**Kick-off: mini toy quadcopter with its remote**

Our gift and toy-shop customers want a palm-sized quadcopter with a skull for a body, sold with its own 2.4 GHz hand-held remote. Buyers are beginners, many of them children, who fly indoors or outside on calm, dry days. It is a cheap product, and we plan 100,000 sets a year. Processes and suppliers are open.

Aircraft:
- Fits a box pocket 105 mm square and 32 mm deep, ready to fly.
- Weighs 25 g at most, so that it hurts nobody.
- Flies 6 to 8 minutes on a charge, and hovers on no more than 5 W.
- Charges from our existing USB lead. The lead holds the charger for one 3.7 V lithium cell and ends in a two-pole PicoBlade plug of 1.25 mm pitch.
- Will be flown into walls. It should take a square hit at 1 m/s without damage, and the propellers must not touch the wall.
- Stops its motors by itself when the signal is lost or a propeller is blocked.
- Shows the pilot which end is the front, also at dusk.
- Lets a parent change a propeller at home without mixing up the two hands.

Remote:
- Fits a pocket 140 x 100 x 60 mm, sticks included.
- Controls climb, turn, pitch and roll with two thumbs, and reaches 40 m in the open.
- Has trim, flip and speed buttons, two shoulder keys and a power switch.
- Runs on AAA cells to IEC 60086, at most 10.5 mm across and 44.5 mm long.
- Has a battery bay that opens only with a tool. Whatever secures the bay stays with its cover.
- Has nothing on it that comes off in a child's fingers.

## Design

**What the hover asks for**

Flight time and power settle the cell first. At 3.7 V, 5 W is 1.35 A, and six minutes of that takes 135 mAh. I choose a 150 mAh pouch cell of 4.5 g. Doubling it would add another 4.5 g and take a 20.6 g aircraft to 25.1 g, over the limit. A 100 mAh cell would save 1.5 g but last only about five minutes.

At 20.6 g each rotor carries 5.2 g in hover. For climbing and catching a fall I want nearly twice that, about 10 g a rotor.

**Four propellers in a 105 mm pocket**

The motors stand on a 46 mm square with 38 mm propellers, which leaves 8 mm between neighbouring discs. With the guard the outline comes to 95 mm. The same gaps would allow a 43 mm propeller at 105 mm, and it would hover on about a tenth less power. But the aircraft would then fill the pocket with no play, and the guard's thin spans would grow.

Full ducts are the other way to guard the blades. Four polypropylene rings 10 mm high and 0.8 mm thick weigh 3.6 g, against about 1.2 g for an open rail. At 23 g the hover current rises by 18%, and 6.9 minutes becomes 5.9. So the guard is an open rail in four lobes, 1.1 x 1.6 mm, on eight struts that pass under the blades.

**Direct drive**

A reducer suits a much larger, slower propeller, and the pocket has no room for one. Each propeller is pressed straight onto a bought coreless motor, 6 x 14 mm. It needs about 0.2 mN m at 22,000 rpm in hover and 0.4 mN m at 31,000 rpm for full lift. The motor stalls at 0.9 mN m.

The 0.8 mm shaft sits in a 0.75 mm bore and is gripped over 3.5 mm. The motor's own two bushes are the only bearings. Lift pulls the can up against the lip at the top of its pod, so the press fit in the pod doesn't carry it.

Motors on one diagonal turn one way and those on the other diagonal the other way, so yaw needs no further mechanism. Moulded dots under the anticlockwise propellers match the dots on their pods.

**One frame from deck to pods**

The arms could be part of the circuit board. That board would need a blank at least 46 mm square, 2,116 mm², where a board of 17.6 x 28.9 mm needs 509 mm². I keep the small FR4 board and mould deck, arms and pods as one ABS frame, so that the tool fixes all four motor axes.

Each pod's bore tapers from 6.32 to 6.02 mm, and two pads at 5.94 mm grip the can. The arms are hollow underneath for the motor leads.

The height stacks up from the ground:
- tray floor at 1.5 mm
- cell from 2.7 to 9.7 mm
- deck from 11.1 to 12.3 mm
- board at 14.7 mm
- skull to about 20.6 mm
- propeller hubs to 28 mm

The 1.4 mm between cell and deck holds a foam pad, so the cell can swell.

**Covers that light up**

Polypropylene covers close the arms. Their ears spring over 1.3 mm lugs on the pods, and shelves on the tray hold their inner ends. They are translucent, red in front and orange behind. A small LED in each arm shines into a tongue of the cover, which lights a window on top of the arm. Red propellers in front and white ones behind say the same by day.

The skull is a red ABS shell 1 mm thick that snaps onto two 1.5 mm pegs.

**A cell that can't feed four stalled motors**

Four stalled motors would draw 4 x 1.5 = 6 A. The cell is rated 25C, which is 3.75 A, and gives twice that only in bursts. A 20 milliohm shunt tells the controller the current, and the firmware cuts the duty back to stay below 3.75 A. It also stops the motors at zero throttle, on a lost signal, and when the current has been 0.4 A above the throttle's demand for 0.3 s, the sign of a blocked rotor.

**A remote with its cells behind the board**

The electronics need 3.3 V, which takes about 3.7 V ahead of the diode and the regulator. Three AAA cells fall to that at 1.23 V each, with much of their charge left. Four last down to 0.93 V each, so I use four in series.

The board is 75 x 56 mm and the battery bay is 53 x 48 mm outside. End to end they make 104 mm, too long for the pocket. Side by side they would push both sticks off centre. So the bay lies behind the board under a hump, and the remote is 50 mm deep over the sticks.

The sticks are bought two-axis modules, 58.6 mm apart, tilting 25 degrees each way. The aircraft has no height sensor, so the throttle axis holds by friction and stays where the thumb leaves it. The other three axes centre themselves.

The shells are white ABS, 2 mm thick. Buttons, keys and aerial cap are trapped by flanges, and the power slider by a keeper cemented on inside. The battery door hooks in with two tongues and closes with one screw. The screw's neck is 1.6 mm and its 2.2 mm thread can't fall back through the door's 1.9 mm hole.

**Moulds, dies and what they ask for**

At 100,000 sets every plastic piece is injection moulded, with about 1 degree of draft on most walls. Most pieces open in a plain two-plate mould. The skull needs one slide for its eyes and two pins for its peg holes, and each arm cover needs a pin per ear. The battery contacts are stamped from 0.3 mm steel and nickel plated.

**Wires and order of assembly**

1. Push the motors into the pods from below and glue in the arm lamps. Lead the wires along the arms and up beside the board.
2. Screw down the board and solder the motor and lamp leads from above, in sight.
3. Clip on the covers with their feet. Add pad, cell and tray, with four screws, and solder the cell's leads, also from above.
4. Snap on skull and guard, then press on the propellers.
5. In the remote, fit slider, buttons, keys and cap to the front shell, then the finished board. Solder on the two battery leads and close it with the rear shell, which already holds the contacts.

There are no plugs on the motor or cell leads. That saves mass and cost, but changing a motor or a worn cell takes a soldering iron.

**Check against the brief**

- Pocket, 105 mm square and 32 mm deep: met, 95 mm and 28 mm.
- Mass, 25 g: met, 20.6 g.
- Hover power, 5 W: to be tested. I estimate 1.3 A x 3.7 V = 4.8 W, which leaves little margin.
- Flight time, 6 to 8 minutes: to be tested. At that current hover lasts 0.15 Ah / 1.3 A = 6.9 minutes, with nothing in reserve. Steady full throttle at 2.8 A gives about 3 minutes.
- Charge lead: the plug fits the two-pole 1.25 mm socket at the rear. Whether the lead's charging current and polarity suit the 150 mAh cell isn't shown, and has to be checked before the two are joined.
- Wall at 1 m/s: missed. The hit carries ½ x 0.0206 kg x 1² = 10 mJ. I estimate that the guard gives way at 2 to 3 N, and it has under 3 mm before it reaches a blade, so it stores about 4 mJ at best. It fends off a slow drift. A stiffer guard would cost flight time. Even so, before release its rail and struts must be made stiff enough to take all 10 mJ before the rail reaches a blade, and be tried against a wall at 1 m/s. A springy guard that stops the aircraft within 3 mm pushes back with 2 x 10 mJ / 3 mm = 6.7 N at the end, 11 mm above the ledges that hold it. So its sections have to be worked out together with the pins and hooks at the pods, as the hooks are shaped to let go at a firm pull. Hover must still stay within 5 W. The model doesn't have this stiffer guard yet: it still has the 1.1 x 1.6 mm rail and the struts that give way too soon.
- Stopping on lost signal or blocked rotor: in firmware, to be tested, but missed for a rotor blocked at low throttle. Below 0.4 / 1.5 = 27% duty a blocked motor can't draw the extra 0.4 A that trips the stop, so this threshold must fall with the throttle before release.
- Front and rear: lights and colours differ; visibility at dusk to be tested.
- Propeller change: the dots sort the hands; the pull-off force is to be tested.
- Remote pocket: met, about 126 x 86 x 50 mm.
- Controls: met. Toward a corner the window stops a stick at about 22 degrees on both axes.
- Buttons, keys and switch: met, with two trims, flip, speed, two shoulder keys and a power slider. The firmware has yet to give the shoulder keys their task.
- Range, 40 m: a quarter-wave wire at each end, to be tested.
- AAA cells: the largest IEC size fits by the drawn sizes, but with only 0.1 mm to spare between the bay's floor and the door's ribs. Moulding tolerances can use that up, so the ribs, now 0.4 mm high, must be made lower. To be tested on moulded parts.
- Battery bay: met, one screw that stays in the door.
- Nothing comes off: buttons, keys and cap are trapped. The slider's keeper and the stick knobs rely on cement, to be tested.
- Cheap: not costed. Parts, tools and assembly still have to be priced for 100,000 sets.

design.py (build123d, millimetres) builds the pieces and their assembly, and ends with product, the parts list, where each made piece names the folder of its shop programs. Part 1 of 3:

FILE: design.py
"""Mini skull quadcopter with its 2.4 GHz remote."""

import functools
import math

from build123d import *


DRAFT = 1
ON_BASE = (Align.CENTER, Align.CENTER, Align.MIN)

# ---- Aircraft: the skull looks along -y; an arm is drawn along +x and turned to its corner
MOTOR_PITCH = 46
ARM_R = MOTOR_PITCH / math.sqrt(2)
ROTORS = {  # side in x, side in y, turns seen from above (1: anticlockwise), blade angle
    "front left": (1, -1, -1, 144), "front right": (-1, -1, 1, 34),
    "rear left": (1, 1, 1, 51), "rear right": (-1, 1, -1, 138)}
WALL = 0.9

MOTOR_D, MOTOR_L, MOTOR_Z = 6, 14, 6  # coreless motor 0614
SHAFT_D, SHAFT_OUT = 0.8, 5.5
MOTOR_TOP = MOTOR_Z + MOTOR_L
CAN_WALL, CAN_END, NOSE_D, NOSE_H, BRUSH_CAP, THRUST_Z = 0.3, 0.4, 2, 0.5, 2.8, 1.6
TUBE_D, TUBE_BORE, TUBE_Z, BUSH_L, MAGNET_D, MAGNET_Z, MAGNET_TOP = 1.8, 1.3, 4.2, 2, 4, 4.6, 13
COIL_D, COIL_BORE, COIL_Z, COIL_FLOOR, COIL_TOP, COMMUTATOR_D = 5.1, 4.3, 3.2, 4, 12.6, 1.4

POD_Z, POD_TOP = 4, MOTOR_TOP + WALL
POD_D, POD_TOP_D = 8, 7.6
POD_MOUTH_D, POD_END_D = 6.32, 6.02  # the drafted bore centres the can's top without squeezing it
POD_SEAT_D, POD_SEAT_Z, POD_SEAT_ARC = 5.94, 12.6, 36  # two pads grip the can in the closed ring below the vents, which springs oval
POD_HOLE_D = 2.6
VENT_W, VENT_Z, VENT_R = 2.6, 15, 2.3
CHEEK_LOW, CHEEK_HIGH, CHEEK_TOP = (3.8, 8.15), (2.6, 7.75), 19.5  # flats on both sides of a pod
LUG_D, LUG_Z, LUG_OUT = 1.3, 5.3, 4.55
LEDGE_R, LEDGE_Z, LEDGE_TOP, LEDGE_FOOT_R = 6.4, 11.6, 14.4, 4.7
CATCH_Z, CATCH_W, CATCH_IN, CATCH_OUT, CATCH_ANGLE = 12.4, 1.9, 4.3, 5.55, 20  # two windows in the ledge
PRY_H, PRY_R, PRY_ARC = 0.6, 5.2, 56  # the gap under the guard's collar, for a fingernail
GUSSET_ARC = 126
PIN_D, PIN_R, PIN_H, STRUT_ANGLE = 1.22, 5.4, 2, 46

BODY_Z, BODY_TOP = 9.2, 12.3
KNEE_R, ANKLE_R = 15.5, 28.5  # the arm falls between these two
ARM_ROWS = [(10.5, 2.05, 12.3), (13, 2.05, 12.3), (15.5, 2.05, 12.15), (18, 2.05, 11.35), (20.5, 2.05, 10.4), (23, 2.05, 9.4),
            (25, 2.1, 8.7), (26.8, 2.3, 8.5), (28.4, 2.7, 9.5), (29.9, 2.9, 12.4)]  # radius, half width, top
CHANNEL_W, CHANNEL_H = 2.4, 2.1
LIGHT_R, LIGHT_L, LIGHT_W = 20.6, 4.4, 1.1
ARM_LAMP, ARM_LAMP_Z, LAMP_WIRE_D = (0.6, 0.8, 1.6), 9.5, 0.2  # chip LED 0603 on enamelled leads: along the arm, across it, high
ARM_LAMP_R = LIGHT_R - LIGHT_L / 2 - 0.3 - ARM_LAMP[0]  # its back
WEDGE_L, WEDGE_ROOT, WEDGE_TIP, WEDGE_H = 1.2, 1.5, 1, 1.8  # they jam the motor leads against the channel's walls
WEDGE_RS = (ARM_LAMP_R - WEDGE_L / 2, LIGHT_R + LIGHT_L / 2 + 0.4 + WEDGE_L / 2)

BAY_W, BAY_FRONT, BAY_REAR, BAY_CORNER = 17.6, -10.9, 12.8, 1.2  # room for the cell
BAY_L, BAY_Y = BAY_REAR - BAY_FRONT, (BAY_REAR + BAY_FRONT) / 2
RING_T, DECK_Z, DECK_REAR, DECK_WINDOW = 1.2, 11.1, 11.1, 13.8  # ring and deck tie the four arms together
BOSS_FLOOR = 0.4  # the floor keeps the board's screws off the cell
BOSS_D, PILOT_D, SCREW_HOLE_D = 3, 1.1, 1.6  # for 1.4 mm tapping screws
TRAY_SCREWS = [(x, y) for x in (-5.8, 5.8) for y in (-13.8, 15.6)]
TRAY_Z, TRAY_FLOOR, TRAY_WALL, TAB_TOP, TRAY_BOSS_TOP = 1.5, 1.2, 1, 7.1, 11
TAB_W, TAB_Z = 3.9, TAB_TOP - 1.2
TRAY_SLOT, TRAY_SLOT_PITCH = (11, 2), 5
PEG_D, PEG_Y, PEG_Z, PEG_ROOT, PEG_OUT = 1.5, 2.5, 11.2, 10.5, 11.8
PORT_W, PORT_TOP = 14.8, 15.8  # way to the switch and the charge socket

LIPO = (17, 22.5, 7)  # pouch cell 701720 with its protection circuit
LIPO_Y, LIPO_Z = 0.8, TRAY_Z + TRAY_FLOOR
PAD, PAD_R = (14, 10, 2), 1  # foam as cut; it is squeezed by 30% into the 1.4 mm under the flat deck, twice what the cell swells
FC_T, FC_Z = 0.8, 14.7  # flight board
FC_EDGE = [(5.4, -12), (5.4, -9.3), (8.8, -5.9), (8.8, 5.9), (5.4, 9.3), (5.4, 11.8), (7, 13.4), (7, 16.9)]  # right half, cut back where leads come up
FC_SCREWS = [(-6.8, 0), (6.8, 0)]
FC_RESTS, FC_REST_D = [(-4.9, -8.9), (4.9, -8.9), (0, 10.4)], 1.1  # the front two stand behind the eye LEDs
FC_EYE = (3.8, -10.7)  # a side-view LED on each side, under the board and level with the skull's eye
RISE_R, FC_LEAD_R = 11.5, 8.8  # an arm's leads come up beside the board, and are soldered from above
LEAD_GAP, LAMP_LEAD_GAP, LEAD_D = 1.5, 4.1, 0.5
FC_CELL_PADS, CELL_RISE = {"plus": (-3.9, 11), "minus": (3.9, 11)}, (6.4, 11.7)  # on opposite edges, so that the iron can't bridge them
FC_AERIAL, FC_LEAD_HOLE, FC_CELL_HOLE = (-0.6, -10.7), 0.6, 1
FC_SWITCH, FC_SOCKET = (-2.45, 14.7), (4.6, 13.8)  # the socket's mouth stands out from under the port's roof
SOCKET_PITCH, SOCKET_HOLE, SOCKET_W = 1.25, 0.5, 4.25  # Molex PicoBlade 53048

COVER_T, COVER_ROOT = 1.1, 14.5
SHELF_R, SHELF_W, SHELF_Z = 16.5, 3.4, 6.8  # the tray's shelves under the covers
CUP_Z, CUP_D, REST, REST_PITCH = 1.7, 5.2, (1.5, 0.9), 4.3
EAR_W, EAR_T, EAR_IN, EAR_Z = 3.6, 0.8, 4.15, 2.6
EAR_HOLE_D, REST_PLAY = 1.5, 0.2  # the posts end under the motor with play, so that the cover seats on the pod and its ears drop over the lugs
FOOT_D, FOOT_STEM_D, FOOT_HEAD_D = 4.6, 1.8, 2.5  # stem and head

SKULL_W, SKULL_FRONT, SKULL_REAR, SKULL_Z, SKULL_TOP = 12.2, 18.1, 20.4, 5.5, 20.6  # SKULL_W is half the width
SKULL_WALL = 1
SKULL_TAPER = 0.1  # the skull is wider behind than at the face
SKULL_PLAN = (2.9, 2.6)  # how full the plan is at the front and the rear; 2 is an ellipse
SKULL_CROWN = (2.7, 3.6, 3.5)  # the same in height at the front, the sides and the rear
SKULL_SWELLS = [  # centre, reach in x, y and z, slant in degrees, height; each on both sides
    ((4.9, -13.6, 17.2), (3.8, 2.4, 1.5), 22, 0.95),  # brow
    ((9, -11.5, 15), (2.4, 2.6, 3.4), 0, 0.4),  # outer rim of the eye
    ((4.9, -15.2, 14.6), (3, 3, 1.5), 22, -0.6),  # eye socket
    ((7.6, -14.4, 11.6), (2.7, 3.2, 2.6), 0, 0.7),  # cheekbone
    ((0, -17.2, 12.2), (1.7, 3, 2.4), 0, 0.3),  # nose
    ((10.6, -7.5, 16), (3, 3, 3.6), 0, -0.1),  # temple
    ((0, -12.6, 18.3), (2, 2.4, 2.4), 0, -0.18),  # furrow
    ((4.2, -8.4, 19.8), (4.4, 1.7, 3), 0, -0.3),  # hollow behind the brow
    ((9.4, 14, 14), (4, 4, 4), 0, 0.35)]  # back of the head
SKULL_SEAM_Y, SKULL_SEAM = 11.4, (0.5, 0.2)  # the line across the back of the crown: width, depth
EYE_AT, EYE_L, EYE_H, EYE_SLANT = (4.8, 14.7), 5.3, 2.5, 20
RIM_Z, CHEEK_Z, JAW_Z, JAW_W, CHIN_W = 8.6, 9.6, 6.7, 12.4, 7

GUARD_SIZE = 95
RAIL_R, RAIL_W, RAIL_H, RAIL_Z = 23.1, 1.1, 1.6, 25.3
NOTCH_R, NOTCH_WEB = 6, 36.3
BLOCK_L, BLOCK_NOSE_L, BLOCK_IN, BLOCK_H = 6.8, 5.2, 22.3, 2.6
RISER_IN, RISER_LEAN = 21.6, 0.25
STRUT_W, STRUT_H, STRUT_KNEE, STRUT_RISE = 1.1, 1.6, 14.5, 36  # the strut climbs at this angle beyond its knee
EYELET_D, EYELET_H, EYELET_BORE, COLLAR_IN = 2.8, 2.5, 1.2, 4
HOOK_W, HOOK_T, HOOK_BARB, HOOK_PLAY, HOOK_TIP = 1.6, 0.8, 0.4, 0.15, 1  # the guard's hooks

PROP_D, HUB_D, HUB_Z, HUB_TOP, BLADE_Z = 38, 3.2, 21.6, 28, 25.6
HUB_DIMPLE = (1, 0.14)
DOT_D, DOT_H, BLADE_DOT_R, POD_DOT_R = 0.9, 0.25, 5, 2.35  # a dot pairs the anticlockwise propellers with their pods
HUB_BORE = 0.75  # press fit on the 0.8 mm shaft
BLADE_T, BLADE_EDGE, BLADE_CAMBER = 0.8, 0.5, 0.03
BLADE_ROWS = [(0.9, 2, 36), (2.4, 3.2, 32), (5, 5, 24), (8, 6.2, 18.5), (11, 6.8, 15), (14, 6.8, 12),
              (16.2, 6.3, 10.8), (17.7, 5.2, 10), (18.5, 3.7, 9.7), (PROP_D / 2, 1.6, 9.5)]  # radius, chord, pitch angle

# ---- Remote: its face lies in z = 0 with the lamp at the origin and the keys toward +y
REMOTE_AT, REMOTE_TURN, REMOTE_LEAN = (-94.5, 2), 50.5, 46
CASE_WALL, SEAM_Z, BACK_Z = 2, -9, -19.2
CASE_EDGE = [(0, 35.4), (16, 35.3), (31, 34.7), (42.5, 32.2), (50, 24.5), (56.5, 10.5), (61.2, -6.5), (62.7, -21),
             (61.6, -32.5), (57, -40.5), (48, -44.7), (35, -43.6), (17, -41.5), (0, -40.7)]  # right half, at the seam
CASE_FACE = [(0, 30.4), (14, 30.3), (27, 29.6), (37.5, 26.3), (44.5, 18.8), (50, 6.5), (53.3, -8), (54.3, -20),
             (53.3, -27.8), (50, -32.8), (44, -35), (33, -35.5), (16, -35.7), (0, -35.7)]
CASE_BACK = [(0, 30.6), (14, 30.6), (27, 30.2), (38, 27.2), (44.5, 19.5), (49.5, 6.5), (52.5, -8), (53, -19),
             (52, -25.5), (48.8, -30), (43, -32), (32, -32.2), (16, -32.2), (0, -32.2)]
HUMP, HUMP_Z, HUMP_R, HUMP_DRAFT = (76, 53), -31, 6, 12  # over the battery bay
LIP_T, LIP_H, LIP_PLAY, LIP_BREAK = 1, 1.4, 0.1, 83  # the lip leaves out the keys
LINE_W, LINE_DEPTH = 0.6, 0.35
FAN_TOP, FAN_CORNER, FAN_FOOT, FAN_SEAT, FAN_BEAD = 24.4, (15.4, 20.8), (7.1, 3.8), 5.4, 1

STICK_X, STICK_Y, PIVOT_Z, STICK_TILT, STICK_TURNS = 29.3, 2.2, -6, 25, (270, 180)
RING_R, RING_H, BULGE_R, BULGE_IN = 17.6, 1.5, 17, 15.1
WINDOW_W, WINDOW_R = 19.6, 7
DOME_R, DOME_T, DOME_SPAN = 14.5, 1.2, 80
KNOB_D, KNOB_Z, KNOB_SHOULDER, KNOB_TOP = 15.6, 19.4, 22, 25  # heights from the pivot
DISH_D, DISH_DEPTH, KNOB_RIBS, KNOB_PIPS, KNOB_DIMPLE = 9.4, 1, 24, 12, (1.2, 0.3)
NECK_D, NECK_TOP, SPIGOT_D, SPIGOT_TOP, SOCKET_D = 5.7, 19.7, 4, 22.6, 7.4
GLUE_GAP = 0.05  # a side, for solvent cement
LEVER_D, LEVER_FLATS, LEVER_TOP, SOCKET_Z = 4, 3, 11.5, 7  # the stick module's lever
GIMBAL_W, GIMBAL_H, GIMBAL_BALL, CRADLE_D, TRUNNION_D, POT = 14, 11.2, 8, 10.8, 3, (3, 9.5, 10)
GIMBAL_LEGS, POT_PIN_OUT, POT_PIN_PITCH = (12.6, 10), 8.7, 2.5

BUTTONS = {"left trim": -24.7, "right trim": -13.3, "flip": 13.3, "speed": 24.7}
BUTTON_Y, BUTTON_D, BUTTON_HOLE_D, BUTTON_TOP, BUTTON_STOP = -24.5, 7.2, 7.7, 1.4, -4
FREE_PLAY = 0.4  # of a button or key, so that no tolerance holds its switch down
TACT_W, TACT_H, TACT_TOP, PLUNGER_D, TACT_TRAVEL, TACT_PINS = 6, 3.6, 12, 3.5, 0.25, (6.5, 4.5)
PLUNGER_Z, PLUNGER_FOOT = 1.5, (4.4, 1.45)
SLIDER_Y, SLIDER_SIZE, SLIDER_TRAVEL, RECESS, RECESS_DEPTH = -14.6, (12.8, 9.4), 2, (15.8, 10), 0.8
SWITCH, SWITCH_KNOB, SWITCH_PIN_PITCH = (8.6, 4.3, 4.7), (2, 2, 4), 2  # slide switch SS12D07
SLIDER_NECK, SLIDER_STEM, SLOT_PLAY, RECESS_FLOOR = (6.4, 4.7), (5.8, 4), 0.25, -2.5
FORK_W, FORK_MOUTH, FORK_LEAD, FORK_Z = 2.2, 4.8, 1.5, -7.6  # straddles the switch's knob, and finds it from 1.4 mm off
KEEPER, KEEPER_TOP = (11, 8, 1.2), RECESS_FLOOR - 0.3
LAMP_HOLE_D, LAMP_Z = 3.3, -5
KEY_X, KEY_W, KEY_H, KEY_TOPS = 28, 20.4, 6.6, (36.4, 36.9, 35.2)
KEY_STOP, KEY_STEM_Y, KEY_SWITCH_Y = 29.8, 27.6, 22.5
AERIAL_W, AERIAL_H, AERIAL_TOP, AERIAL_TOP_W, AERIAL_KNEE, AERIAL_STOP = 27.2, 7.6, 41, 16.6, 37, 31.5
CAP_WALL, FLANGE_T, FLANGE_OUT, RIB_T, PLAY = 1.2, 1.2, 1.6, 1.2, 0.2

RC_W, RC_LOW, RC_HIGH, RC_CORNER, RC_T, RC_TOP = 75, -30, 26, 3, 1.6, PIVOT_Z - 7  # remote board
RC_SCREWS = [(s * x, y) for s in (-1, 1) for x, y in ((33.4, -24.5), (15, 21))]
RC_CELL_PADS = {"plus": (-32.5, 14.5), "minus": (-32.5, -15)}
RC_AERIAL, LEAD_HOLE_D, BRACKET_HOLE_D, LUG_HOLE_D = (0, 23.5), 1, 1.3, 1.5  # for pins, the key switches' brackets, the lugs of sticks and slide switch
RC_PILOTS, RC_PILOT_D, RC_PILOT_HOLE, RC_PILOT_END = [(-34.5, -18.5), (34.5, -18.5)], 2, 2.3, -18.4  # they enter the board before lamp, plungers and knob meet anything
CASE_SCREWS = [(s * x, y) for s in (-1, 1) for x, y in ((46, -26), (43.3, 17))]
POST_D, POST_PILOT_D, POST_HOLE_D, WELL_D, WELL_Z = 4.6, 1.75, 2.5, 4.8, -14.6  # for 2.2 mm tapping screws

AAA_D, AAA_L, AAA_PITCH, AAA_Z = 10.3, 44.3, 11, -23.7  # IEC LR03
BOX_L, BOX_W, BOX_Y, BOX_FLOOR, BOX_WALL = 50, 45, 0.5, -18.4, 1.5  # battery bay
AAA_YS = [BOX_Y + (k - 1.5) * AAA_PITCH for k in range(4)]
DOOR, DOOR_T, DOOR_SCREW, DOOR_CUP = (67, 47.4), 1.6, (29.9, BOX_Y), 1.6
DOOR_HOLE_D, DOOR_NECK, DOOR_SCREW_L = 1.9, (1.6, 2), 7  # the screw's thread is driven through the door, and its neck then keeps it there
NICK, NICK_Y, NICK_UNDERCUT = (1.5, 8), 11, (1, 0.7)  # for a fingernail
TONGUE_Y, TONGUE_W, TONGUE_L, TONGUE_ROOT = 12, 7, 1.6, 1.4
STRIP_T, PLATE_H, PLATE_EDGE, BARB, GROOVE_W, GROOVE_H = 0.3, 2 * (BOX_FLOOR - AAA_Z), 4.2, 0.25, 0.5, 8  # contacts
GROOVE_RIB, GROOVE_LIP = (1.9, 3), 0.9  # the lip laps a contact's edge; the outermost ribs run into the bay's side walls
DIMPLE_D, DIMPLE_H, SPRING_SEAT_H = 2, 0.6, 0.7
SPRING_D, SPRING_WIRE, SPRING_COILS, SPRING_FREE = 4.6, 0.5, 4, 7.2  # bears within the 4.3 mm minus flat of IEC 60086 LR03, with 5.8 N, and 3.5 N on the shortest cell
SPRING_SEAT_BORE = SPRING_D - 2 * SPRING_WIRE - 0.05 - STRIP_T  # the end coil is soldered round this collar
PLATE_X = BOX_L / 2 + 0.1  # back of a contact
SPRING_L = 2 * (PLATE_X - STRIP_T) - DIMPLE_H - AAA_L
TAIL_W, TAIL_L, TAIL_HOLE_D, TAIL_SHIFT, TAIL_WINDOW_D = 2.2, 4, 1, 2, 5.6  # each solder tail stands under a window of the board


# ---- Shapes that several pieces use

def ramp(points, x):
    """The height at x of a line of straight pieces."""
    for (x0, z0), (x1, z1) in zip(points, points[1:]):
        if x <= x1:
            return z0 + (z1 - z0) * (x - x0) / (x1 - x0)
    return points[-1][1]


def polar(r, angle):
    return r * math.cos(math.radians(angle)), r * math.sin(math.radians(angle))


def turned(points, arc=360):
    """A solid of revolution about z from a polygon of (radius, z); a part of a turn lies evenly about +x."""
    with BuildPart() as body:
        with BuildSketch(Plane.XZ.rotated((0, 0, -arc / 2 if arc < 360 else 0))):
            Polygon(*points, align=None)
        revolve(axis=Axis.Z, revolution_arc=arc)
    return body.part


def rod(d, z0, z1):
    return Solid.make_cylinder(d / 2, z1 - z0, Plane.XY.offset(z0))


def post(d, z0, z1):
    """A round boss or core pin, d across at z1 and wider by the draft toward z0."""
    return turned([(0, z0), (d / 2 + abs(z1 - z0) * math.tan(math.radians(DRAFT)), z0), (d / 2, z1), (0, z1)])


def block(w, l, z0, z1, r=0, draft=DRAFT):
    """A rib or pocket, w by l at z1 and wider by the draft toward z0."""
    more = abs(z1 - z0) * math.tan(math.radians(draft))
    with BuildPart() as body:
        for z, grow in ((z0, more), (z1, 0)):
            with BuildSketch(Plane.XY.offset(z)):
                RectangleRounded(w + 2 * grow, l + 2 * grow, r + grow) if r else Rectangle(w + 2 * grow, l + 2 * grow)
        loft(ruled=True)
    return body.part


def slab(points, width, plane=Plane.XZ):
    """A side profile, extruded evenly to both sides."""
    with BuildPart() as body:
        with BuildSketch(plane):
            Polygon(*points, align=None)
        extrude(amount=width / 2, both=True)
    return body.part


def upward(face):
    return face if face.normal_at().Z > 0 else -face


def corners(radius=0):
    return PolarLocations(radius, 4, start_angle=45)


# ---- Aircraft

ARM_UNDERSIDE = [(0, BODY_Z), (KNEE_R, BODY_Z), (ANKLE_R, POD_Z), (ARM_R + 8, POD_Z)]


def under_arm(lift, width, start=0, end=ARM_R + 8, floor=0):
    """All that lies below the arm's underside, raised by lift."""
    line = [(r, ramp(ARM_UNDERSIDE, r) + lift) for r in (start, KNEE_R, ANKLE_R, end)]
    return slab([(start, floor), *line, (end, floor)], width)


def light_window(play, z0, z1, draft=DRAFT):
    with BuildPart() as window:
        with Locations((LIGHT_R, 0)):
            add(block(LIGHT_L + 2 * play, LIGHT_W + 2 * play, z0, z1, 0.5, draft))
    return window.part


def wedge(r):
    """A rib that hangs in the middle of an arm's channel, wider than the cover's tongue, and leaves a lane for a lead at each wall."""
    with BuildPart() as rib:
        for x in (r - WEDGE_L / 2, r + WEDGE_L / 2):
            roof = ramp(ARM_UNDERSIDE, x) + CHANNEL_H
            half = [(WEDGE_TIP / 2, roof - WEDGE_H), (WEDGE_ROOT / 2, roof + 0.1)]
            with BuildSketch(Plane.YZ.offset(x)):
                Polygon(*half, *[(-y, z) for y, z in half[::-1]], align=None)
        loft(ruled=True)
    return rib.part


def pod_bore():
    mouth, seat = POD_MOUTH_D / 2, POD_SEAT_D / 2
    with BuildPart() as bore:
        add(turned([(0, POD_Z - 1), (mouth + 0.25, POD_Z - 1), (mouth + 0.25, POD_Z), (mouth, POD_Z + 0.4), (POD_END_D / 2, MOTOR_TOP), (0, MOTOR_TOP)]))
        with PolarLocations(0, 2):
            add(turned([(mouth, MOTOR_Z), (seat + 0.06, MOTOR_Z + 1), (seat, POD_SEAT_Z), (seat, VENT_Z), (mouth, VENT_Z)], POD_SEAT_ARC), mode=Mode.SUBTRACT)
    return bore.part


def gusset_sector():
    """The outer side of a pod, over which its wall thickens toward the ledge."""
    with BuildPart() as sector:
        for z, shift in ((0, -0.2), (POD_TOP, 0.3)):
            with BuildSketch(Plane.XY.offset(z)), Locations((shift, 0)):
                Polygon((0, 0), polar(ARM_R, -GUSSET_ARC / 2), polar(ARM_R, GUSSET_ARC / 2), align=None)
        loft(ruled=True)
    return sector.part


def catches():
    return PolarLocations(0, 2, -CATCH_ANGLE, 4 * CATCH_ANGLE)


def catch_slot():
    """A slot through a pod's ledge, in which a hook of the guard bends."""
    with BuildPart() as slot:
        with Locations(((CATCH_IN + CATCH_OUT) / 2, 0)):
            add(block(CATCH_OUT - CATCH_IN, CATCH_W, POD_Z, LEDGE_TOP))
    return slot.part


@functools.cache
def pod():
    """A motor pod about its own axis, with the outer side toward +x."""
    with BuildPart() as body:
        add(turned([(0, POD_Z), (POD_D / 2, POD_Z), (POD_TOP_D / 2, POD_TOP), (0, POD_TOP)]))
        fillet(body.edges().group_by(Axis.Z)[-1], 0.7)
        for z, size in ((POD_Z, CHEEK_LOW), (CHEEK_TOP, CHEEK_HIGH)):
            with BuildSketch(Plane.XY.offset(z)):
                RectangleRounded(*size, 0.4)
        loft(ruled=True)
        # Ledge and pins for the guard
        add(turned([(2, POD_Z), (POD_D / 2 + 0.1, POD_Z), (LEDGE_FOOT_R, LEDGE_Z), (LEDGE_FOOT_R, LEDGE_TOP), (2, LEDGE_TOP)], 180) & gusset_sector())
        add(turned([(2, LEDGE_Z), (LEDGE_R, LEDGE_Z), (LEDGE_R, LEDGE_TOP), (2, LEDGE_TOP)], 2 * STRUT_ANGLE))
        with Locations(*[(*polar(PIN_R, s * STRUT_ANGLE), LEDGE_Z) for s in (-1, 1)]):
            Cylinder(EYELET_D / 2, LEDGE_TOP - LEDGE_Z, align=ON_BASE)
            tip = LEDGE_TOP - LEDGE_Z + PIN_H
            add(turned([(0, 1), (PIN_D / 2, 1), (PIN_D / 2, tip - 0.3), (PIN_D / 2 - 0.2, tip), (0, tip)]))
        with catches():
            add(catch_slot(), mode=Mode.SUBTRACT)
            with Locations((LEDGE_R, 0)):
                add(block(2.2, CATCH_W - 0.1, LEDGE_Z - 1, CATCH_Z), mode=Mode.SUBTRACT)
        add(turned([(PRY_R, LEDGE_TOP - PRY_H), (LEDGE_R + 1, LEDGE_TOP - PRY_H), (LEDGE_R + 1, LEDGE_TOP), (PRY_R, LEDGE_TOP)], PRY_ARC), mode=Mode.SUBTRACT)
        # Lugs for the arm cover's ears, ramped below
        with Locations((0, 0, LUG_Z)):
            Cylinder(LUG_D / 2, 2 * LUG_OUT, rotation=(90, 0, 0))
        for s in (-1, 1):
            lead_in = [(s * (EAR_IN - 0.05), LUG_Z - LUG_D / 2 - 0.05), (s * (LUG_OUT + 0.05), LUG_Z + 0.1), (s * (LUG_OUT + 0.05), LUG_Z - LUG_D)]
            add(slab(lead_in, 2 * LUG_D, Plane.YZ), mode=Mode.SUBTRACT)
        # Two vents that show the motor's can
        with Locations((VENT_R + 1.3, 0), (-VENT_R - 1.3, 0)):
            add(block(2.6, VENT_W, POD_TOP + 1, VENT_Z, 0.4), mode=Mode.SUBTRACT)
        with Locations((0, 0, MOTOR_TOP - 1)):
            Cylinder(POD_HOLE_D / 2, 3, align=ON_BASE, mode=Mode.SUBTRACT)
    return body.part


@functools.cache
def arm():
    with BuildPart() as body:
        for r, half, top in ARM_ROWS:
            low = ramp(ARM_UNDERSIDE, r) - 1
            lean = (top - low) * math.tan(math.radians(DRAFT))
            with BuildSketch(Plane.YZ.offset(r)) as section:
                Polygon((-half - 0.03, low), (half + 0.03, low), (half + 0.03 - lean, top), (lean - half - 0.03, top), align=None)
                fillet(section.vertices().group_by(Axis.Y)[-1], 0.45 * half)
        loft()
        add(under_arm(0, 12), mode=Mode.SUBTRACT)
        with Locations((ARM_R, 0)):
            add(pod())
            add(pod_bore(), mode=Mode.SUBTRACT)
        add(under_arm(CHANNEL_H, CHANNEL_W, 8, ARM_R - 1), mode=Mode.SUBTRACT)
        add(light_window(0.08, BODY_Z - 1, BODY_TOP), mode=Mode.SUBTRACT)
        add([wedge(r) for r in WEDGE_RS])
    return body.part


def bay(grow, z0, z1, draft=0):
    """The room round the cell, or with grow the wall round it."""
    with BuildPart() as room:
        with Locations((0, BAY_Y)):
            add(block(BAY_W + 2 * grow, BAY_L + 2 * grow, z0, z1, BAY_CORNER + grow, draft))
    return room.part


def lead_slot():
    """The way from an arm's channel up through the deck, along +x."""
    start, end, top = RISE_R - 1.4, KNEE_R + 1, BODY_Z + CHANNEL_H
    with BuildPart() as slot:
        with Locations(((start + end) / 2, 0)):
            add(block(end - start, CHANNEL_W + 0.1, BODY_Z - 1, top + 0.05))
        with Locations((RISE_R, 0)):
            add(block(2.7, CHANNEL_W + 0.05, top - 0.5, BODY_TOP + 0.1, 0.6))
    return slot.part


def socket_notch(deeper=0):
    """The charge socket lies in a notch of the ring, whose floor backs it."""
    with BuildPart() as notch:
        with Locations((FC_SOCKET[0], BAY_REAR + RING_T / 2)):
            add(block(SOCKET_W + 0.7, RING_T + 0.4, BODY_TOP + 0.1, TRAY_BOSS_TOP - deeper))
    return notch.part


def make_frame():
    with BuildPart() as body:
        add(bay(RING_T, BODY_Z, BODY_TOP))
        chamfer(body.edges().group_by(Axis.Z)[-1], 0.5)
        # Bosses for the tray's screws
        for x, y in TRAY_SCREWS:
            with Locations((x, y)):
                add(post(BOSS_D - 0.1, TRAY_BOSS_TOP, TAB_TOP))
            with Locations((x, y - math.copysign(1.5, y), BODY_Z)):
                Box(BOSS_D - 0.6, 2, TRAY_BOSS_TOP - BODY_Z, align=ON_BASE)
        with Locations(*TRAY_SCREWS):
            add(post(PILOT_D, TAB_TOP - 1, TRAY_BOSS_TOP - 0.6), mode=Mode.SUBTRACT)
        # Pegs for the canopy, ramped above
        with Locations((0, PEG_Y, PEG_Z)):
            Cylinder(PEG_D / 2, 2 * PEG_OUT, rotation=(0, 90, 0))
            Box(2 * PEG_ROOT, PEG_D + 0.6, PEG_D - 0.4)
        with Locations((0, PEG_Y)):
            for s in (-1, 1):
                lead_in = [(s * (PEG_ROOT + 0.3), PEG_Z + PEG_D / 2 + 0.05), (s * (PEG_OUT + 0.05), PEG_Z - 0.3), (s * (PEG_OUT + 0.05), PEG_Z + PEG_D)]
                add(slab(lead_in, 2 * PEG_D), mode=Mode.SUBTRACT)
        # The deck over the cell is flat underneath, and open at the rear for the cell's leads
        add(bay(0, BODY_Z - 1, DECK_Z), mode=Mode.SUBTRACT)
        with BuildSketch(Plane.XY.offset(DECK_Z)):
            with Locations((0, (DECK_REAR + BAY_REAR) / 2)):
                RectangleRounded(DECK_WINDOW, BAY_REAR - DECK_REAR, 0.6)
        extrude(amount=BODY_TOP - DECK_Z, mode=Mode.SUBTRACT)
        add(socket_notch(), mode=Mode.SUBTRACT)
        # Two bosses and three rests for the flight board
        with Locations(*FC_SCREWS):
            add(post(BOSS_D, DECK_Z + 0.5, FC_Z))
            add(post(PILOT_D, FC_Z + 0.1, DECK_Z + BOSS_FLOOR), mode=Mode.SUBTRACT)
        with Locations(*FC_RESTS):
            add(post(FC_REST_D, DECK_Z + 0.5, FC_Z))
        with corners():
            add(lead_slot(), mode=Mode.SUBTRACT)
    with BuildPart() as frame:
        with corners():
            add(arm(), clean=False)
        add(bay(0.3, BODY_Z - 1, BODY_TOP + 1), mode=Mode.SUBTRACT, clean=False)
        add(body.part, clean=False)
        with Locations(*[on_arm(name, ARM_R, POD_DOT_R)[:2] for name, (_, _, hand, _) in ROTORS.items() if hand > 0]):
            add(post(DOT_D - 0.2, POD_TOP - 0.3, POD_TOP + DOT_H), clean=False)
    return frame.part


def make_tray():
    with BuildPart() as tray:
        add(bay(TRAY_WALL, TAB_TOP, TRAY_Z, DRAFT))
        fillet(tray.edges().group_by(Axis.Z)[0], 1.1)
        add(bay(TRAY_WALL + 0.05, TAB_TOP, BODY_Z, 0.7))
        with BuildSketch(Plane.XY.offset(TAB_Z)):
            for x, y in TRAY_SCREWS:
                with Locations((x, y - math.copysign(0.7, y))):
                    SlotCenterToCenter(1.4, TAB_W, rotation=90)
            with Locations(*TRAY_SCREWS):
                Circle(SCREW_HOLE_D / 2, mode=Mode.SUBTRACT)
        extrude(amount=TAB_TOP - TAB_Z)
        # A shelf at each corner holds the inner end of an arm cover shut
        with corners(SHELF_R - 2):
            add(block(4, SHELF_W, SHELF_Z, BODY_Z - 0.5, 0.6))
        add(bay(-0.05, BODY_Z + 1, LIPO_Z, 0.6), mode=Mode.SUBTRACT)
        with BuildSketch(Plane.XY.offset(TRAY_Z)):
            with Locations((0, BAY_Y)), GridLocations(1, TRAY_SLOT_PITCH, 1, 4):
                SlotOverall(*TRAY_SLOT)
        extrude(amount=TRAY_FLOOR, mode=Mode.SUBTRACT)
        with corners():
            seat = [(r, ramp(ARM_UNDERSIDE, r) - COVER_T) for r in (RISE_R - 1, KNEE_R, SHELF_R + 2)]
            add(slab([*seat, (SHELF_R + 2, BODY_TOP), (RISE_R - 1, BODY_TOP)], 2 * ARM_ROWS[0][1] + 0.3), mode=Mode.SUBTRACT)
    return tray.part


def cup_hollow():
    """The room under a motor, about the pod's axis."""
    return turned([(0, CUP_Z + WALL), (CUP_D / 2 - 0.5, CUP_Z + WALL), (MOTOR_D / 2, POD_Z - 0.3), (MOTOR_D / 2, POD_Z + 0.1), (0, POD_Z + 0.1)])


def make_arm_cover():
    with BuildPart() as cover:
        rows = [(COVER_ROOT, ARM_ROWS[0][1])] + [row[:2] for row in ARM_ROWS if row[0] > COVER_ROOT]
        with BuildSketch(Plane.XY.offset(CUP_Z)):
            with BuildLine():
                for s in (-1, 1):
                    Spline(*[(r, s * half) for r, half in rows])
                for r, half in (rows[0], rows[-1]):
                    Line((r, -half), (r, half))
            make_face()
        extrude(amount=BODY_Z)
        add(under_arm(0, 12), mode=Mode.INTERSECT)
        add(under_arm(-COVER_T, 12), mode=Mode.SUBTRACT)
        with Locations((ARM_R, 0)):
            add(turned([(0, CUP_Z), (CUP_D / 2, CUP_Z), (POD_D / 2 - 0.4, CUP_Z + 0.6), (POD_D / 2 + 0.08, POD_Z - 1), (POD_D / 2 + 0.1, POD_Z), (0, POD_Z)]))
        # Ears that snap over the pod's lugs
        with BuildSketch(Plane.XZ):
            with Locations((ARM_R, (LUG_Z + EAR_W / 2 + EAR_Z) / 2)):
                RectangleRounded(EAR_W, LUG_Z + EAR_W / 2 - EAR_Z, 1.4)
            with Locations((ARM_R, LUG_Z)):
                Circle(EAR_HOLE_D / 2, mode=Mode.SUBTRACT)
        extrude(amount=EAR_IN + EAR_T, both=True)
        with Locations((ARM_R, 0, POD_Z)):
            Box(EAR_W, 2 * EAR_IN, 2 * EAR_W, align=ON_BASE, mode=Mode.SUBTRACT)
        with Locations((ARM_R, 0)):
            add(cup_hollow(), mode=Mode.SUBTRACT)
            Cylinder(FOOT_STEM_D / 2, 2 * POD_Z, mode=Mode.SUBTRACT)
        # Two posts under the motor
        with Locations((ARM_R, 0)), GridLocations(1, REST_PITCH, 1, 2):
            add(block(*REST, CUP_Z + 0.5, MOTOR_Z - REST_PLAY))
        # The lamp shines into the end of a translucent tongue, which lights the arm's window and the cover; its top is rounded to pass between the leads
        with BuildPart():
            add(light_window(-0.02, POD_Z, BODY_TOP, DRAFT / 2))
            add(under_arm(CHANNEL_H + 1.15, 4), mode=Mode.INTERSECT)
            fillet(faces().sort_by(Axis.Z)[-1].edges(), 0.25)
            add(under_arm(-COVER_T / 2, 4), mode=Mode.SUBTRACT)
    return cover.part


def make_arm_lamp():
    """Substrate and lens, which looks along +x."""
    deep, wide, high = ARM_LAMP
    with BuildPart() as lamp:
        Box(deep / 2, wide, high, align=(Align.MIN, Align.CENTER, Align.CENTER))
        add(slab([(deep / 2, -0.6), (deep, -0.5), (deep, 0.5), (deep / 2, 0.6)], wide))
    return lamp.part


def make_foot():
    floor = CUP_Z + WALL
    with BuildPart() as foot:
        add(turned([(0, 0), (FOOT_D / 2 - 0.2, 0), (FOOT_D / 2, CUP_Z), (FOOT_STEM_D / 2, CUP_Z), (FOOT_STEM_D / 2, floor), (FOOT_HEAD_D / 2, floor),
                    (FOOT_HEAD_D / 2, floor + 0.3), (FOOT_STEM_D / 2 - 0.2, floor + 0.9), (0, floor + 0.9)]))
        fillet(foot.edges().group_by(Axis.Z)[0], 0.9)
    return foot.part


def skull_point(around, up):
    """The bare dome; around runs from the face, up from the rim to the crown, both in radians."""
    side, back = math.sin(around), -math.cos(around)
    plan = SKULL_PLAN[back > 0]
    reach = (abs(side) ** plan + abs(back) ** plan) ** (-1 / plan)
    crown = SKULL_CROWN[1] * side ** 2 + SKULL_CROWN[2 * (back > 0)] * back ** 2
    full = (abs(math.cos(up)) ** crown + abs(math.sin(up)) ** crown) ** (-1 / crown)
    high = full * math.sin(up)
    wide = full * math.cos(up) * reach * (1 - 0.035 * high)
    length = SKULL_REAR if back > 0 else SKULL_FRONT
    return Vector(SKULL_W * wide * side * (1 + SKULL_TAPER * wide * back), length * wide * back, SKULL_Z + (SKULL_TOP - SKULL_Z) * high)


def outward(surface, around, up, step=1e-3):
    return (surface(around + step, up) - surface(around - step, up)).cross(surface(around, up + step) - surface(around, up - step)).normalized()


def face_point(around, up):
    """The dome with its brows, sockets and cheekbones."""
    p, swell = skull_point(around, up), 0
    for (x, y, z), reach, slant, height in SKULL_SWELLS:
        cos, sin = polar(1, slant)
        for s in (-1, 1):
            dx, dy, dz = s * p.X - x, p.Y - y, p.Z - z
            dz = min(dz, 0) * 0.25 + max(dz, 0) if height > 0 and not slant else dz  # cheeks and nose run out to the rim, for draft
            swell += height * math.exp(-sum((d / r) ** 2 for d, r in zip((dx * cos + dz * sin, dy - 0.35 * dx * bool(slant), dz * cos - dx * sin), reach)))
    return p + outward(skull_point, around, up) * swell


@functools.cache
def skull(depth=0):
    """The skull as a solid, or what lies that far under its skin."""
    turns = [t - 0.42 * math.sin(t) for t in (2 * math.pi * k / 56 for k in range(56))]
    rings = []
    for up in [math.radians(88 * k / 22) for k in range(23)]:
        ring = [face_point(t, up) - outward(face_point, t, up) * depth for t in turns]
        if not rings or len(rings) == 22:
            ring = [Vector(p.X, p.Y, SKULL_TOP - depth if rings else SKULL_Z - depth / 4) for p in ring]
        rings.append(Wire([Edge.make_spline(ring[28:] + ring[:28], periodic=True, parameters=list(range(57)))]))
    return Solid.make_loft(rings)


def canopy_reliefs():
    """What is cut from the skull's skirt: the rim beside the jaw, four arm notches and the port."""
    with BuildPart() as reliefs:
        with Locations((0, 0, RIM_Z)):
            Box(60, 70, 8, align=(Align.CENTER, Align.CENTER, Align.MAX))
        with Locations((0, -SKULL_FRONT, 0)):
            Box(60, 16, CHEEK_Z, align=ON_BASE)
        with BuildSketch(Plane.XZ.offset(SKULL_FRONT)) as jaw:
            Polygon((-JAW_W / 2, CHEEK_Z), (-CHIN_W / 2, JAW_Z), (CHIN_W / 2, JAW_Z), (JAW_W / 2, CHEEK_Z), align=None)
            fillet(jaw.vertices().group_by(Axis.Y)[0], 3)
        extrude(amount=6, both=True, mode=Mode.SUBTRACT)
        half = ARM_ROWS[0][1] + 0.15
        with BuildPart(mode=Mode.PRIVATE) as notch:
            with BuildSketch(Plane.YZ.offset(10)) as section:
                Polygon((-half - 0.1, RIM_Z - 1), (half + 0.1, RIM_Z - 1), (half - 0.05, BODY_TOP + 0.03), (0.05 - half, BODY_TOP + 0.03), align=None)
                fillet(section.vertices().group_by(Axis.Y)[-1], 0.8)
            extrude(amount=14)
        with corners():
            add(notch.part)
        with Locations((0, SKULL_REAR)):
            add(block(PORT_W, 12, RIM_Z - 1, PORT_TOP, draft=2))
    return reliefs.part


def peg_holes():
    return [Solid.make_cylinder(PEG_D / 2 + 0.1, 30, Plane((s * (SKULL_W - 2), PEG_Y, PEG_Z), z_dir=(s, 0, 0))) for s in (-1, 1)]


def eye_holes():
    with BuildPart() as eyes:
        with BuildSketch(Plane.XZ.offset(SKULL_FRONT - 7.5)):
            for s in (-1, 1):
                with Locations((s * EYE_AT[0], EYE_AT[1])):
                    Ellipse(EYE_L / 2, EYE_H / 2, rotation=s * EYE_SLANT)
        extrude(amount=30)
    return eyes.solids()


def skull_seam():
    """A shallow groove over the crown, from one rear arm to the other."""
    wide, deep = SKULL_SEAM
    with BuildPart() as groove:
        with Locations((0, SKULL_SEAM_Y)):
            add(block(4 * SKULL_W, wide, SKULL_TOP + 1, SKULL_Z - 1, draft=0))
        add(skull(deep), mode=Mode.SUBTRACT)
    return groove.part


def make_canopy():
    with BuildPart() as canopy:
        add(skull())
        add(skull(SKULL_WALL), mode=Mode.SUBTRACT)
        add([canopy_reliefs(), *peg_holes(), *eye_holes()], mode=Mode.SUBTRACT)
        add(skull_seam(), mode=Mode.SUBTRACT)
    return canopy.part


STRUT_Z = LEDGE_TOP + STRUT_H / 2


def strut_height(r):
    return STRUT_Z + max(r - STRUT_KNEE, 0) * math.tan(math.radians(STRUT_RISE))


def rail_outline(grow):
    """The four lobes and the notches between them, grow outside the rail's middle."""
    half = MOTOR_PITCH / 2
    meet = math.degrees(math.acos(half / (RAIL_R + NOTCH_R)))
    notch = half + (RAIL_R + NOTCH_R) * math.sin(math.radians(meet))
    with BuildLine() as outline:
        for turn in range(0, 360, 90):
            CenterArc(polar(ARM_R, 45 + turn), RAIL_R + grow, turn + meet - 90, 270 - 2 * meet)
            CenterArc(polar(notch, turn), NOTCH_R - grow, turn + 270 - meet, 2 * meet - 180)
    return upward(Face(outline.wire()))


def guard_strut():
    """A strut with its eye and bumper block, along +x from the motor's axis."""
    up, nose = STRUT_H / 2 / math.cos(math.radians(STRUT_RISE)), GUARD_SIZE / 2 - MOTOR_PITCH / 2
    bend = STRUT_H / 2 * math.tan(math.radians(STRUT_RISE / 2))
    end = RAIL_R - 0.6
    with BuildPart() as strut:
        with BuildSketch(Plane.XY.offset(RAIL_Z)):
            half = [(BLOCK_IN, -BLOCK_L / 2), (RAIL_R + 0.4, -BLOCK_L / 2), (nose, -BLOCK_NOSE_L / 2)]
            Polygon(*half, *[(r, -y) for r, y in half[::-1]], align=None)
        extrude(amount=BLOCK_H / 2, both=True)
        fillet(strut.edges(), 0.3)
        add(slab([(PIN_R, LEDGE_TOP), (STRUT_KNEE + bend, LEDGE_TOP), (end, strut_height(end) - up), (end, strut_height(end) + up),
                  (STRUT_KNEE - bend, LEDGE_TOP + STRUT_H), (PIN_R, LEDGE_TOP + STRUT_H)], STRUT_W))
        # The riser that carries the block, and a gusset across it: height, inner and outer radius, width
        riser = (strut_height(end) - up + 0.1, RISER_IN, RAIL_R - 0.3, STRUT_W + 0.04), (RAIL_Z, RISER_IN + RISER_LEAN, RAIL_R + 0.2, STRUT_W + 0.2)
        gusset = (RAIL_Z - 3.2, RAIL_R - 0.5, RAIL_R + 0.2, STRUT_W - 0.2), (RAIL_Z - 1, RAIL_R - 0.6, RAIL_R + 0.4, 4)
        for rows in (riser, gusset):
            for z, inner, outer, wide in rows:
                with BuildSketch(Plane.XY.offset(z)), Locations(((inner + outer) / 2, 0)):
                    Rectangle(outer - inner, wide)
            loft(ruled=True)
        with Locations((STRUT_KNEE - 1.5, 0, STRUT_Z)):
            Cylinder(STRUT_W / 2 - 0.05, STRUT_H / 2 + 0.4, align=ON_BASE)
        with Locations((PIN_R, 0, LEDGE_TOP)):
            Cylinder(EYELET_D / 2, EYELET_H, align=ON_BASE)
    return strut.part


HOOK_FACE, HOOK_Z = CATCH_OUT - 0.05, CATCH_Z - HOOK_PLAY


def hook_notch():
    """The gap in the guard's collar over a hook. Its floor is the barb's back, which slopes so that a firm pull lets go."""
    top, floor = LEDGE_TOP + EYELET_H, HOOK_Z - HOOK_BARB / 2
    gap = slab([(HOOK_FACE, HOOK_Z), (HOOK_FACE + HOOK_BARB, floor), (LEDGE_R + 1, floor), (LEDGE_R + 1, top), (HOOK_FACE - 0.1, top)], 2 * CATCH_W)
    return gap & block(4 * LEDGE_R, CATCH_W - 0.1, top + 1, floor - 1)


def hook():
    """Before the notch is cut, with a lead-in under its barb."""
    root, tip, barb = LEDGE_TOP + 0.5, HOOK_Z - HOOK_TIP, HOOK_FACE + HOOK_BARB
    side = [(HOOK_FACE - HOOK_T - 0.05, root), (barb, root), (barb, HOOK_Z - HOOK_BARB), (HOOK_FACE - 0.1, tip), (HOOK_FACE - HOOK_T + 0.05, tip)]
    return slab(side, 2 * HOOK_W) & block(4 * LEDGE_R, HOOK_W - 0.1, root + 1, tip - 1)


def make_guard():
    with BuildPart() as lobe:
        with PolarLocations(0, 2, -STRUT_ANGLE, 4 * STRUT_ANGLE):
            add(guard_strut())
        # A collar joins the two eyes, which push lightly on the pod's pins
        collar, bore, top = LEDGE_TOP + STRUT_H + 0.2, EYELET_BORE / 2, LEDGE_TOP + EYELET_H
        add(turned([(COLLAR_IN, LEDGE_TOP), (LEDGE_R, LEDGE_TOP), (LEDGE_R, collar), (COLLAR_IN, collar)], 2 * STRUT_ANGLE))
        with Locations(*[polar(PIN_R, s * STRUT_ANGLE) for s in (-1, 1)]):
            add(turned([(0, LEDGE_TOP), (bore + 0.2, LEDGE_TOP), (bore, LEDGE_TOP + 0.3), (bore, top), (0, top)]), mode=Mode.SUBTRACT)
        # Between them two hooks snap into the ledge's windows
        with catches():
            add(hook())
            add(hook_notch(), mode=Mode.SUBTRACT)
        with Locations((RAIL_R + RAIL_W / 2, 0, RAIL_Z)):
            Cylinder(0.5, 1.2, rotation=(0, 90, 0))
    with BuildPart() as guard:
        with BuildSketch(Plane.XY.offset(RAIL_Z)):
            add(rail_outline(RAIL_W / 2))
            add(rail_outline(-RAIL_W / 2), mode=Mode.SUBTRACT)
        extrude(amount=RAIL_H / 2, both=True)
        fillet(guard.edges().filter_by(Plane.XY), 0.3)
        # Webs that stiffen the notches
        with BuildSketch(Plane.XY.offset(RAIL_Z)):
            Rectangle(2 * NOTCH_WEB, 12)
            Rectangle(12, 2 * NOTCH_WEB)
            add(rail_outline(0), mode=Mode.SUBTRACT)
        extrude(amount=RAIL_H / 2 - 0.1, both=True)
        with corners(ARM_R):
            add(lobe.part)
    return guard.part


def chord_plane(r, pitch, hand):
    """The plane of a blade's section: x along the chord toward the leading edge, y upward."""
    along, up = polar(1, pitch)
    return Plane((r, 0, BLADE_Z), x_dir=(0, hand * along, up), z_dir=(hand, 0, 0))


def make_propeller(hand):
    """hand 1 lifts when it turns anticlockwise."""
    with BuildPart() as blade:
        for r, chord, pitch in BLADE_ROWS:
            half, edge, camber = chord / 2, BLADE_EDGE / 2, chord * BLADE_CAMBER
            with BuildSketch(chord_plane(r, pitch, hand)):
                with BuildLine():
                    for s in (-1, 1):
                        Spline((-half, s * edge), (0, camber + s * BLADE_T / 2), (half, s * edge))
                        Line((s * half, -edge), (s * half, edge))
                make_face()
        loft()
        if hand > 0:
            with Locations((BLADE_DOT_R, 0)):
                add(post(DOT_D, BLADE_Z + 0.1, BLADE_Z - BLADE_T / 2 - DOT_H))
    with BuildPart() as propeller:
        add(turned([(0, HUB_Z), (HUB_D / 2 - 0.07, HUB_Z), (HUB_D / 2, BLADE_Z), (HUB_D / 2 - 0.03, HUB_TOP - 1.2), (HUB_D / 2 - 0.3, HUB_TOP), (0, HUB_TOP)]))
        fillet(propeller.edges().group_by(Axis.Z)[-1], 0.55)
        with PolarLocations(0, 2):
            add(blade.part)
        tip = MOTOR_TOP + SHAFT_OUT
        add(turned([(0, HUB_Z), (HUB_BORE / 2 + 0.25, HUB_Z), (HUB_BORE / 2, HUB_Z + 0.4), (HUB_BORE / 2, tip), (0, tip)]), mode=Mode.SUBTRACT)
        add(post(HUB_DIMPLE[0], HUB_TOP + 0.1, HUB_TOP - HUB_DIMPLE[1]), mode=Mode.SUBTRACT)
    return propeller.part


def make_motor():
    """Can, brush cap, bearing tube with its two bushes, and magnet."""
    can, inside, nose = MOTOR_D / 2, MOTOR_D / 2 - CAN_WALL, MOTOR_L + NOSE_H
    with BuildPart() as motor:
        Cylinder(can, MOTOR_L, align=ON_BASE)
        chamfer(motor.edges().filter_by(GeomType.CIRCLE), 0.2)
        add([rod(2 * inside, BRUSH_CAP, MOTOR_L - CAN_END), rod(COMMUTATOR_D + 0.2, THRUST_Z, BRUSH_CAP)], mode=Mode.SUBTRACT)
        add([rod(NOSE_D, MOTOR_L, nose), rod(TUBE_D, TUBE_Z, MOTOR_L), rod(MAGNET_D, MAGNET_Z, MAGNET_TOP)])
        add([rod(SHAFT_D + 0.06, TUBE_Z, nose), rod(TUBE_BORE, TUBE_Z + BUSH_L, nose - BUSH_L)], mode=Mode.SUBTRACT)
    return motor.part


def make_armature():
    """Shaft, commutator and cup winding."""
    with BuildPart() as armature:
        add(rod(COIL_D, COIL_Z, COIL_TOP))
        add(rod(COIL_BORE, COIL_FLOOR, COIL_TOP), mode=Mode.SUBTRACT)
        add([rod(COMMUTATOR_D, THRUST_Z + 0.3, TUBE_Z - 0.05), rod(SHAFT_D, THRUST_Z + 0.03, MOTOR_L + SHAFT_OUT)])
        chamfer(armature.edges().group_by(Axis.Z)[-1], 0.1)
    return armature.part


def make_lipo():
    with BuildPart() as cell:
        Box(*LIPO, align=ON_BASE)
        fillet(cell.edges().filter_by(Axis.Y), 2)
        fillet(cell.edges().filter_by(Plane.XZ), 0.6)
    return cell.part


def make_pad():
    with BuildPart() as pad:
        with BuildSketch():
            RectangleRounded(*PAD[:2], PAD_R)
        extrude(amount=PAD[2])
    return pad.part

def on_arm(name, r, across=0, z=0):
    """A point or a direction given along an arm, turned to that arm's corner."""
    sx, sy = ROTORS[name][:2]
    return ((sx * r - sy * across) / math.sqrt(2), (sy * r + sx * across) / math.sqrt(2), z)


def arm_pads(name, gap):
    """Where the plus and the minus lead of an arm's motor or lamp are soldered."""
    side = ROTORS[name][0] * ROTORS[name][1]
    return [on_arm(name, FC_LEAD_R, s * side * gap / 2)[:2] for s in (1, -1)]


def flight_board_outline():
    return FC_EDGE + [(-x, y) for x, y in FC_EDGE[::-1]]


def make_flight_board():
    with BuildPart() as board:
        with BuildSketch():
            Polygon(*flight_board_outline(), align=None)
            with Locations(*FC_SCREWS):
                Circle(SCREW_HOLE_D / 2, mode=Mode.SUBTRACT)
            with Locations(FC_AERIAL, *[pad for name in ROTORS for pad in arm_pads(name, LEAD_GAP)]):
                Circle(FC_LEAD_HOLE / 2, mode=Mode.SUBTRACT)
            with Locations(*FC_CELL_PADS.values()):
                Circle(FC_CELL_HOLE / 2, mode=Mode.SUBTRACT)
            # The two pegs of the slide switch, PCM12
            with Locations(FC_SWITCH), Locations((-1.5, 0.33), (1.5, 0.33)):
                Circle(0.45, mode=Mode.SUBTRACT)
            with Locations(FC_SOCKET), GridLocations(SOCKET_PITCH, 1, 2, 1):
                Circle(SOCKET_HOLE / 2, mode=Mode.SUBTRACT)
        extrude(amount=FC_T)
    return board.part


def make_screw(d, length):
    """Pan-head tapping screw with a cross recess."""
    head, high = 0.96 * d, 0.83 * d
    with BuildPart() as screw:
        add(turned([(0, -length), (0.1 * d, -length), (d / 2, 0.8 * d - length), (d / 2, 0), (head, 0), (head, high), (0, high)]))
        fillet(screw.edges().group_by(Axis.Z)[-1], 0.4 * d)
        with PolarLocations(0, 2, 0, 180):
            add(slab([(-0.55 * d, high + 0.01), (-0.15 * d, 0.25 * d), (0.15 * d, 0.25 * d), (0.55 * d, high + 0.01)], 0.22 * d), mode=Mode.SUBTRACT)
    return screw.part


# ---- Remote

def whole(half, inset=0):
    """A right half and its mirror image as one ring of points, moved in by inset."""
    ring = [Vector(p) for p in half] + [Vector(-x, y) for x, y in half[-2:0:-1]]
    ways = [((p - a).normalized() + (b - p).normalized()).normalized() for a, p, b in zip(ring[-1:] + ring[:-1], ring, ring[1:] + ring[:1])]
    return [p + Vector(way.Y, -way.X) * inset for p, way in zip(ring, ways)]


def loop(points, z):
    edge = whole(CASE_EDGE)
    steps = [(b - a).length for a, b in zip(edge, edge[1:] + edge[:1])]
    marks = [sum(steps[:k]) for k in range(len(steps) + 1)]
    return Wire([Edge.make_spline([Vector(p.X, p.Y, z) for p in points], periodic=True, parameters=marks)])


def outline(half, inset=0):
    return upward(Face(loop(whole(half, inset), 0)))


@functools.cache
def case(side, depth=0):
    """The front (side 1) or rear half of the case as a solid, or what lies that far under its skin."""
    flat, z = (CASE_FACE, 0) if side > 0 else (CASE_BACK, BACK_Z)
    seam, end = whole(CASE_EDGE, depth), whole(flat, depth * 0.3)
    rings, last = [], math.radians(76)
    for k in range(9):
        up = math.sin(last * k / 8) / math.sin(last)
        inward = 0.9 * (1 - math.cos(last * k / 8)) / (1 - math.cos(last)) + 0.1 * up
        start = SEAM_Z - side * depth / 10
        rings.append(loop([a + (b - a) * inward for a, b in zip(seam, end)], start + (z - side * depth - start) * up))
    return Solid.make_loft(rings)


STICKS = [(-STICK_X, STICK_Y), (STICK_X, STICK_Y)]
TOP_WINDOWS = [(0, AERIAL_W, AERIAL_H, AERIAL_STOP), *[(s * KEY_X, KEY_W, KEY_H, KEY_STOP + FREE_PLAY) for s in (-1, 1)]]  # x, width, height, stop


def bulge(radius):
    """The dome round a stick, above its pivot."""
    with BuildPart() as dome:
        with Locations((0, 0, PIVOT_Z)):
            Sphere(radius)
        split(bisect_by=Plane.XY.offset(-CASE_WALL + 0.2 if radius == BULGE_R else PIVOT_Z + 1))
    return dome.part


def top_windows():
    with BuildPart() as windows:
        for x, w, h, stop in TOP_WINDOWS:
            with BuildSketch(Plane.XZ.offset(-stop)):
                with Locations((x, SEAM_Z)):
                    RectangleRounded(w + 2 * PLAY, h + 2 * PLAY, 2 + PLAY)
            extrude(amount=-14)
    return windows.part


AERIAL_RIB_XS = [s * (AERIAL_W / 2 + PLAY + 0.15 + RIB_T / 2) for s in (-1, 1)]


def key_guides(side):
    """Ribs beside the three windows, on which the flanges of keys and aerial cap bear."""
    root = -CASE_WALL / 2 if side > 0 else BACK_Z + CASE_WALL / 2
    with BuildPart() as ribs:
        for x, w, h, stop in TOP_WINDOWS:
            for s in (-1, 1):
                with Locations((x + s * (w / 2 + PLAY + 0.15 + RIB_T / 2), stop + 4)):
                    add(block(RIB_T, 8, root, SEAM_Z, draft=0.5))
        # The aerial cap's ribs run on behind its flange, which sits in a slot: to a screw post in front, to the board's edge behind
        start = RC_SCREWS[1][1] + POST_D / 2 - 0.7 if side > 0 else RC_HIGH + 0.4
        with Locations(*[(x, (start + AERIAL_STOP + 1) / 2) for x in AERIAL_RIB_XS]):
            add(block(RIB_T, AERIAL_STOP + 1 - start, root, SEAM_Z, draft=0.5))
        with Locations(*[(x, AERIAL_STOP - FLANGE_T / 2) for x in AERIAL_RIB_XS]):
            add(block(RIB_T + 0.6, FLANGE_T + PLAY, SEAM_Z - side * 0.1, SEAM_Z + side * (AERIAL_H / 2 + PLAY)), mode=Mode.SUBTRACT)
            add(block(RIB_T + 0.6, FLANGE_T + PLAY, SEAM_Z - side * 0.1, SEAM_Z + side * 0.6, draft=35), mode=Mode.SUBTRACT)
        add(case(side, CASE_WALL / 2), mode=Mode.INTERSECT, clean=False)
    return ribs.part


def fan(inset):
    """The panel above the lamp, moved in by inset."""
    x1, y1 = FAN_CORNER[0] - 1.3 * inset, FAN_CORNER[1] - 0.5 * inset
    x0, y0 = FAN_FOOT[0] - 0.5 * inset, FAN_FOOT[1] + 1.3 * inset
    with BuildSketch() as shape:
        with BuildLine():
            ThreePointArc((x1, y1), (0, FAN_TOP - inset), (-x1, y1))
            SagittaArc((-x1, y1), (-x0, y0), 0.7)
            ThreePointArc((-x0, y0), (0, FAN_SEAT + inset), (x0, y0))
            SagittaArc((x0, y0), (x1, y1), 0.7)
        make_face()
        fillet(shape.vertices(), 2 - inset)
    return shape.sketch


def screw_post(end):
    """A post of the front shell, cored for its screw."""
    pilot = POST_PILOT_D / 2
    with BuildPart() as boss:
        add(post(POST_D - 0.2, -CASE_WALL + 0.6, end))
        add(turned([(0, end), (pilot + 0.4, end), (pilot, end + 0.5), (pilot - 0.09, -CASE_WALL - 0.5), (0, -CASE_WALL - 0.5)]), mode=Mode.SUBTRACT)
    return boss.part
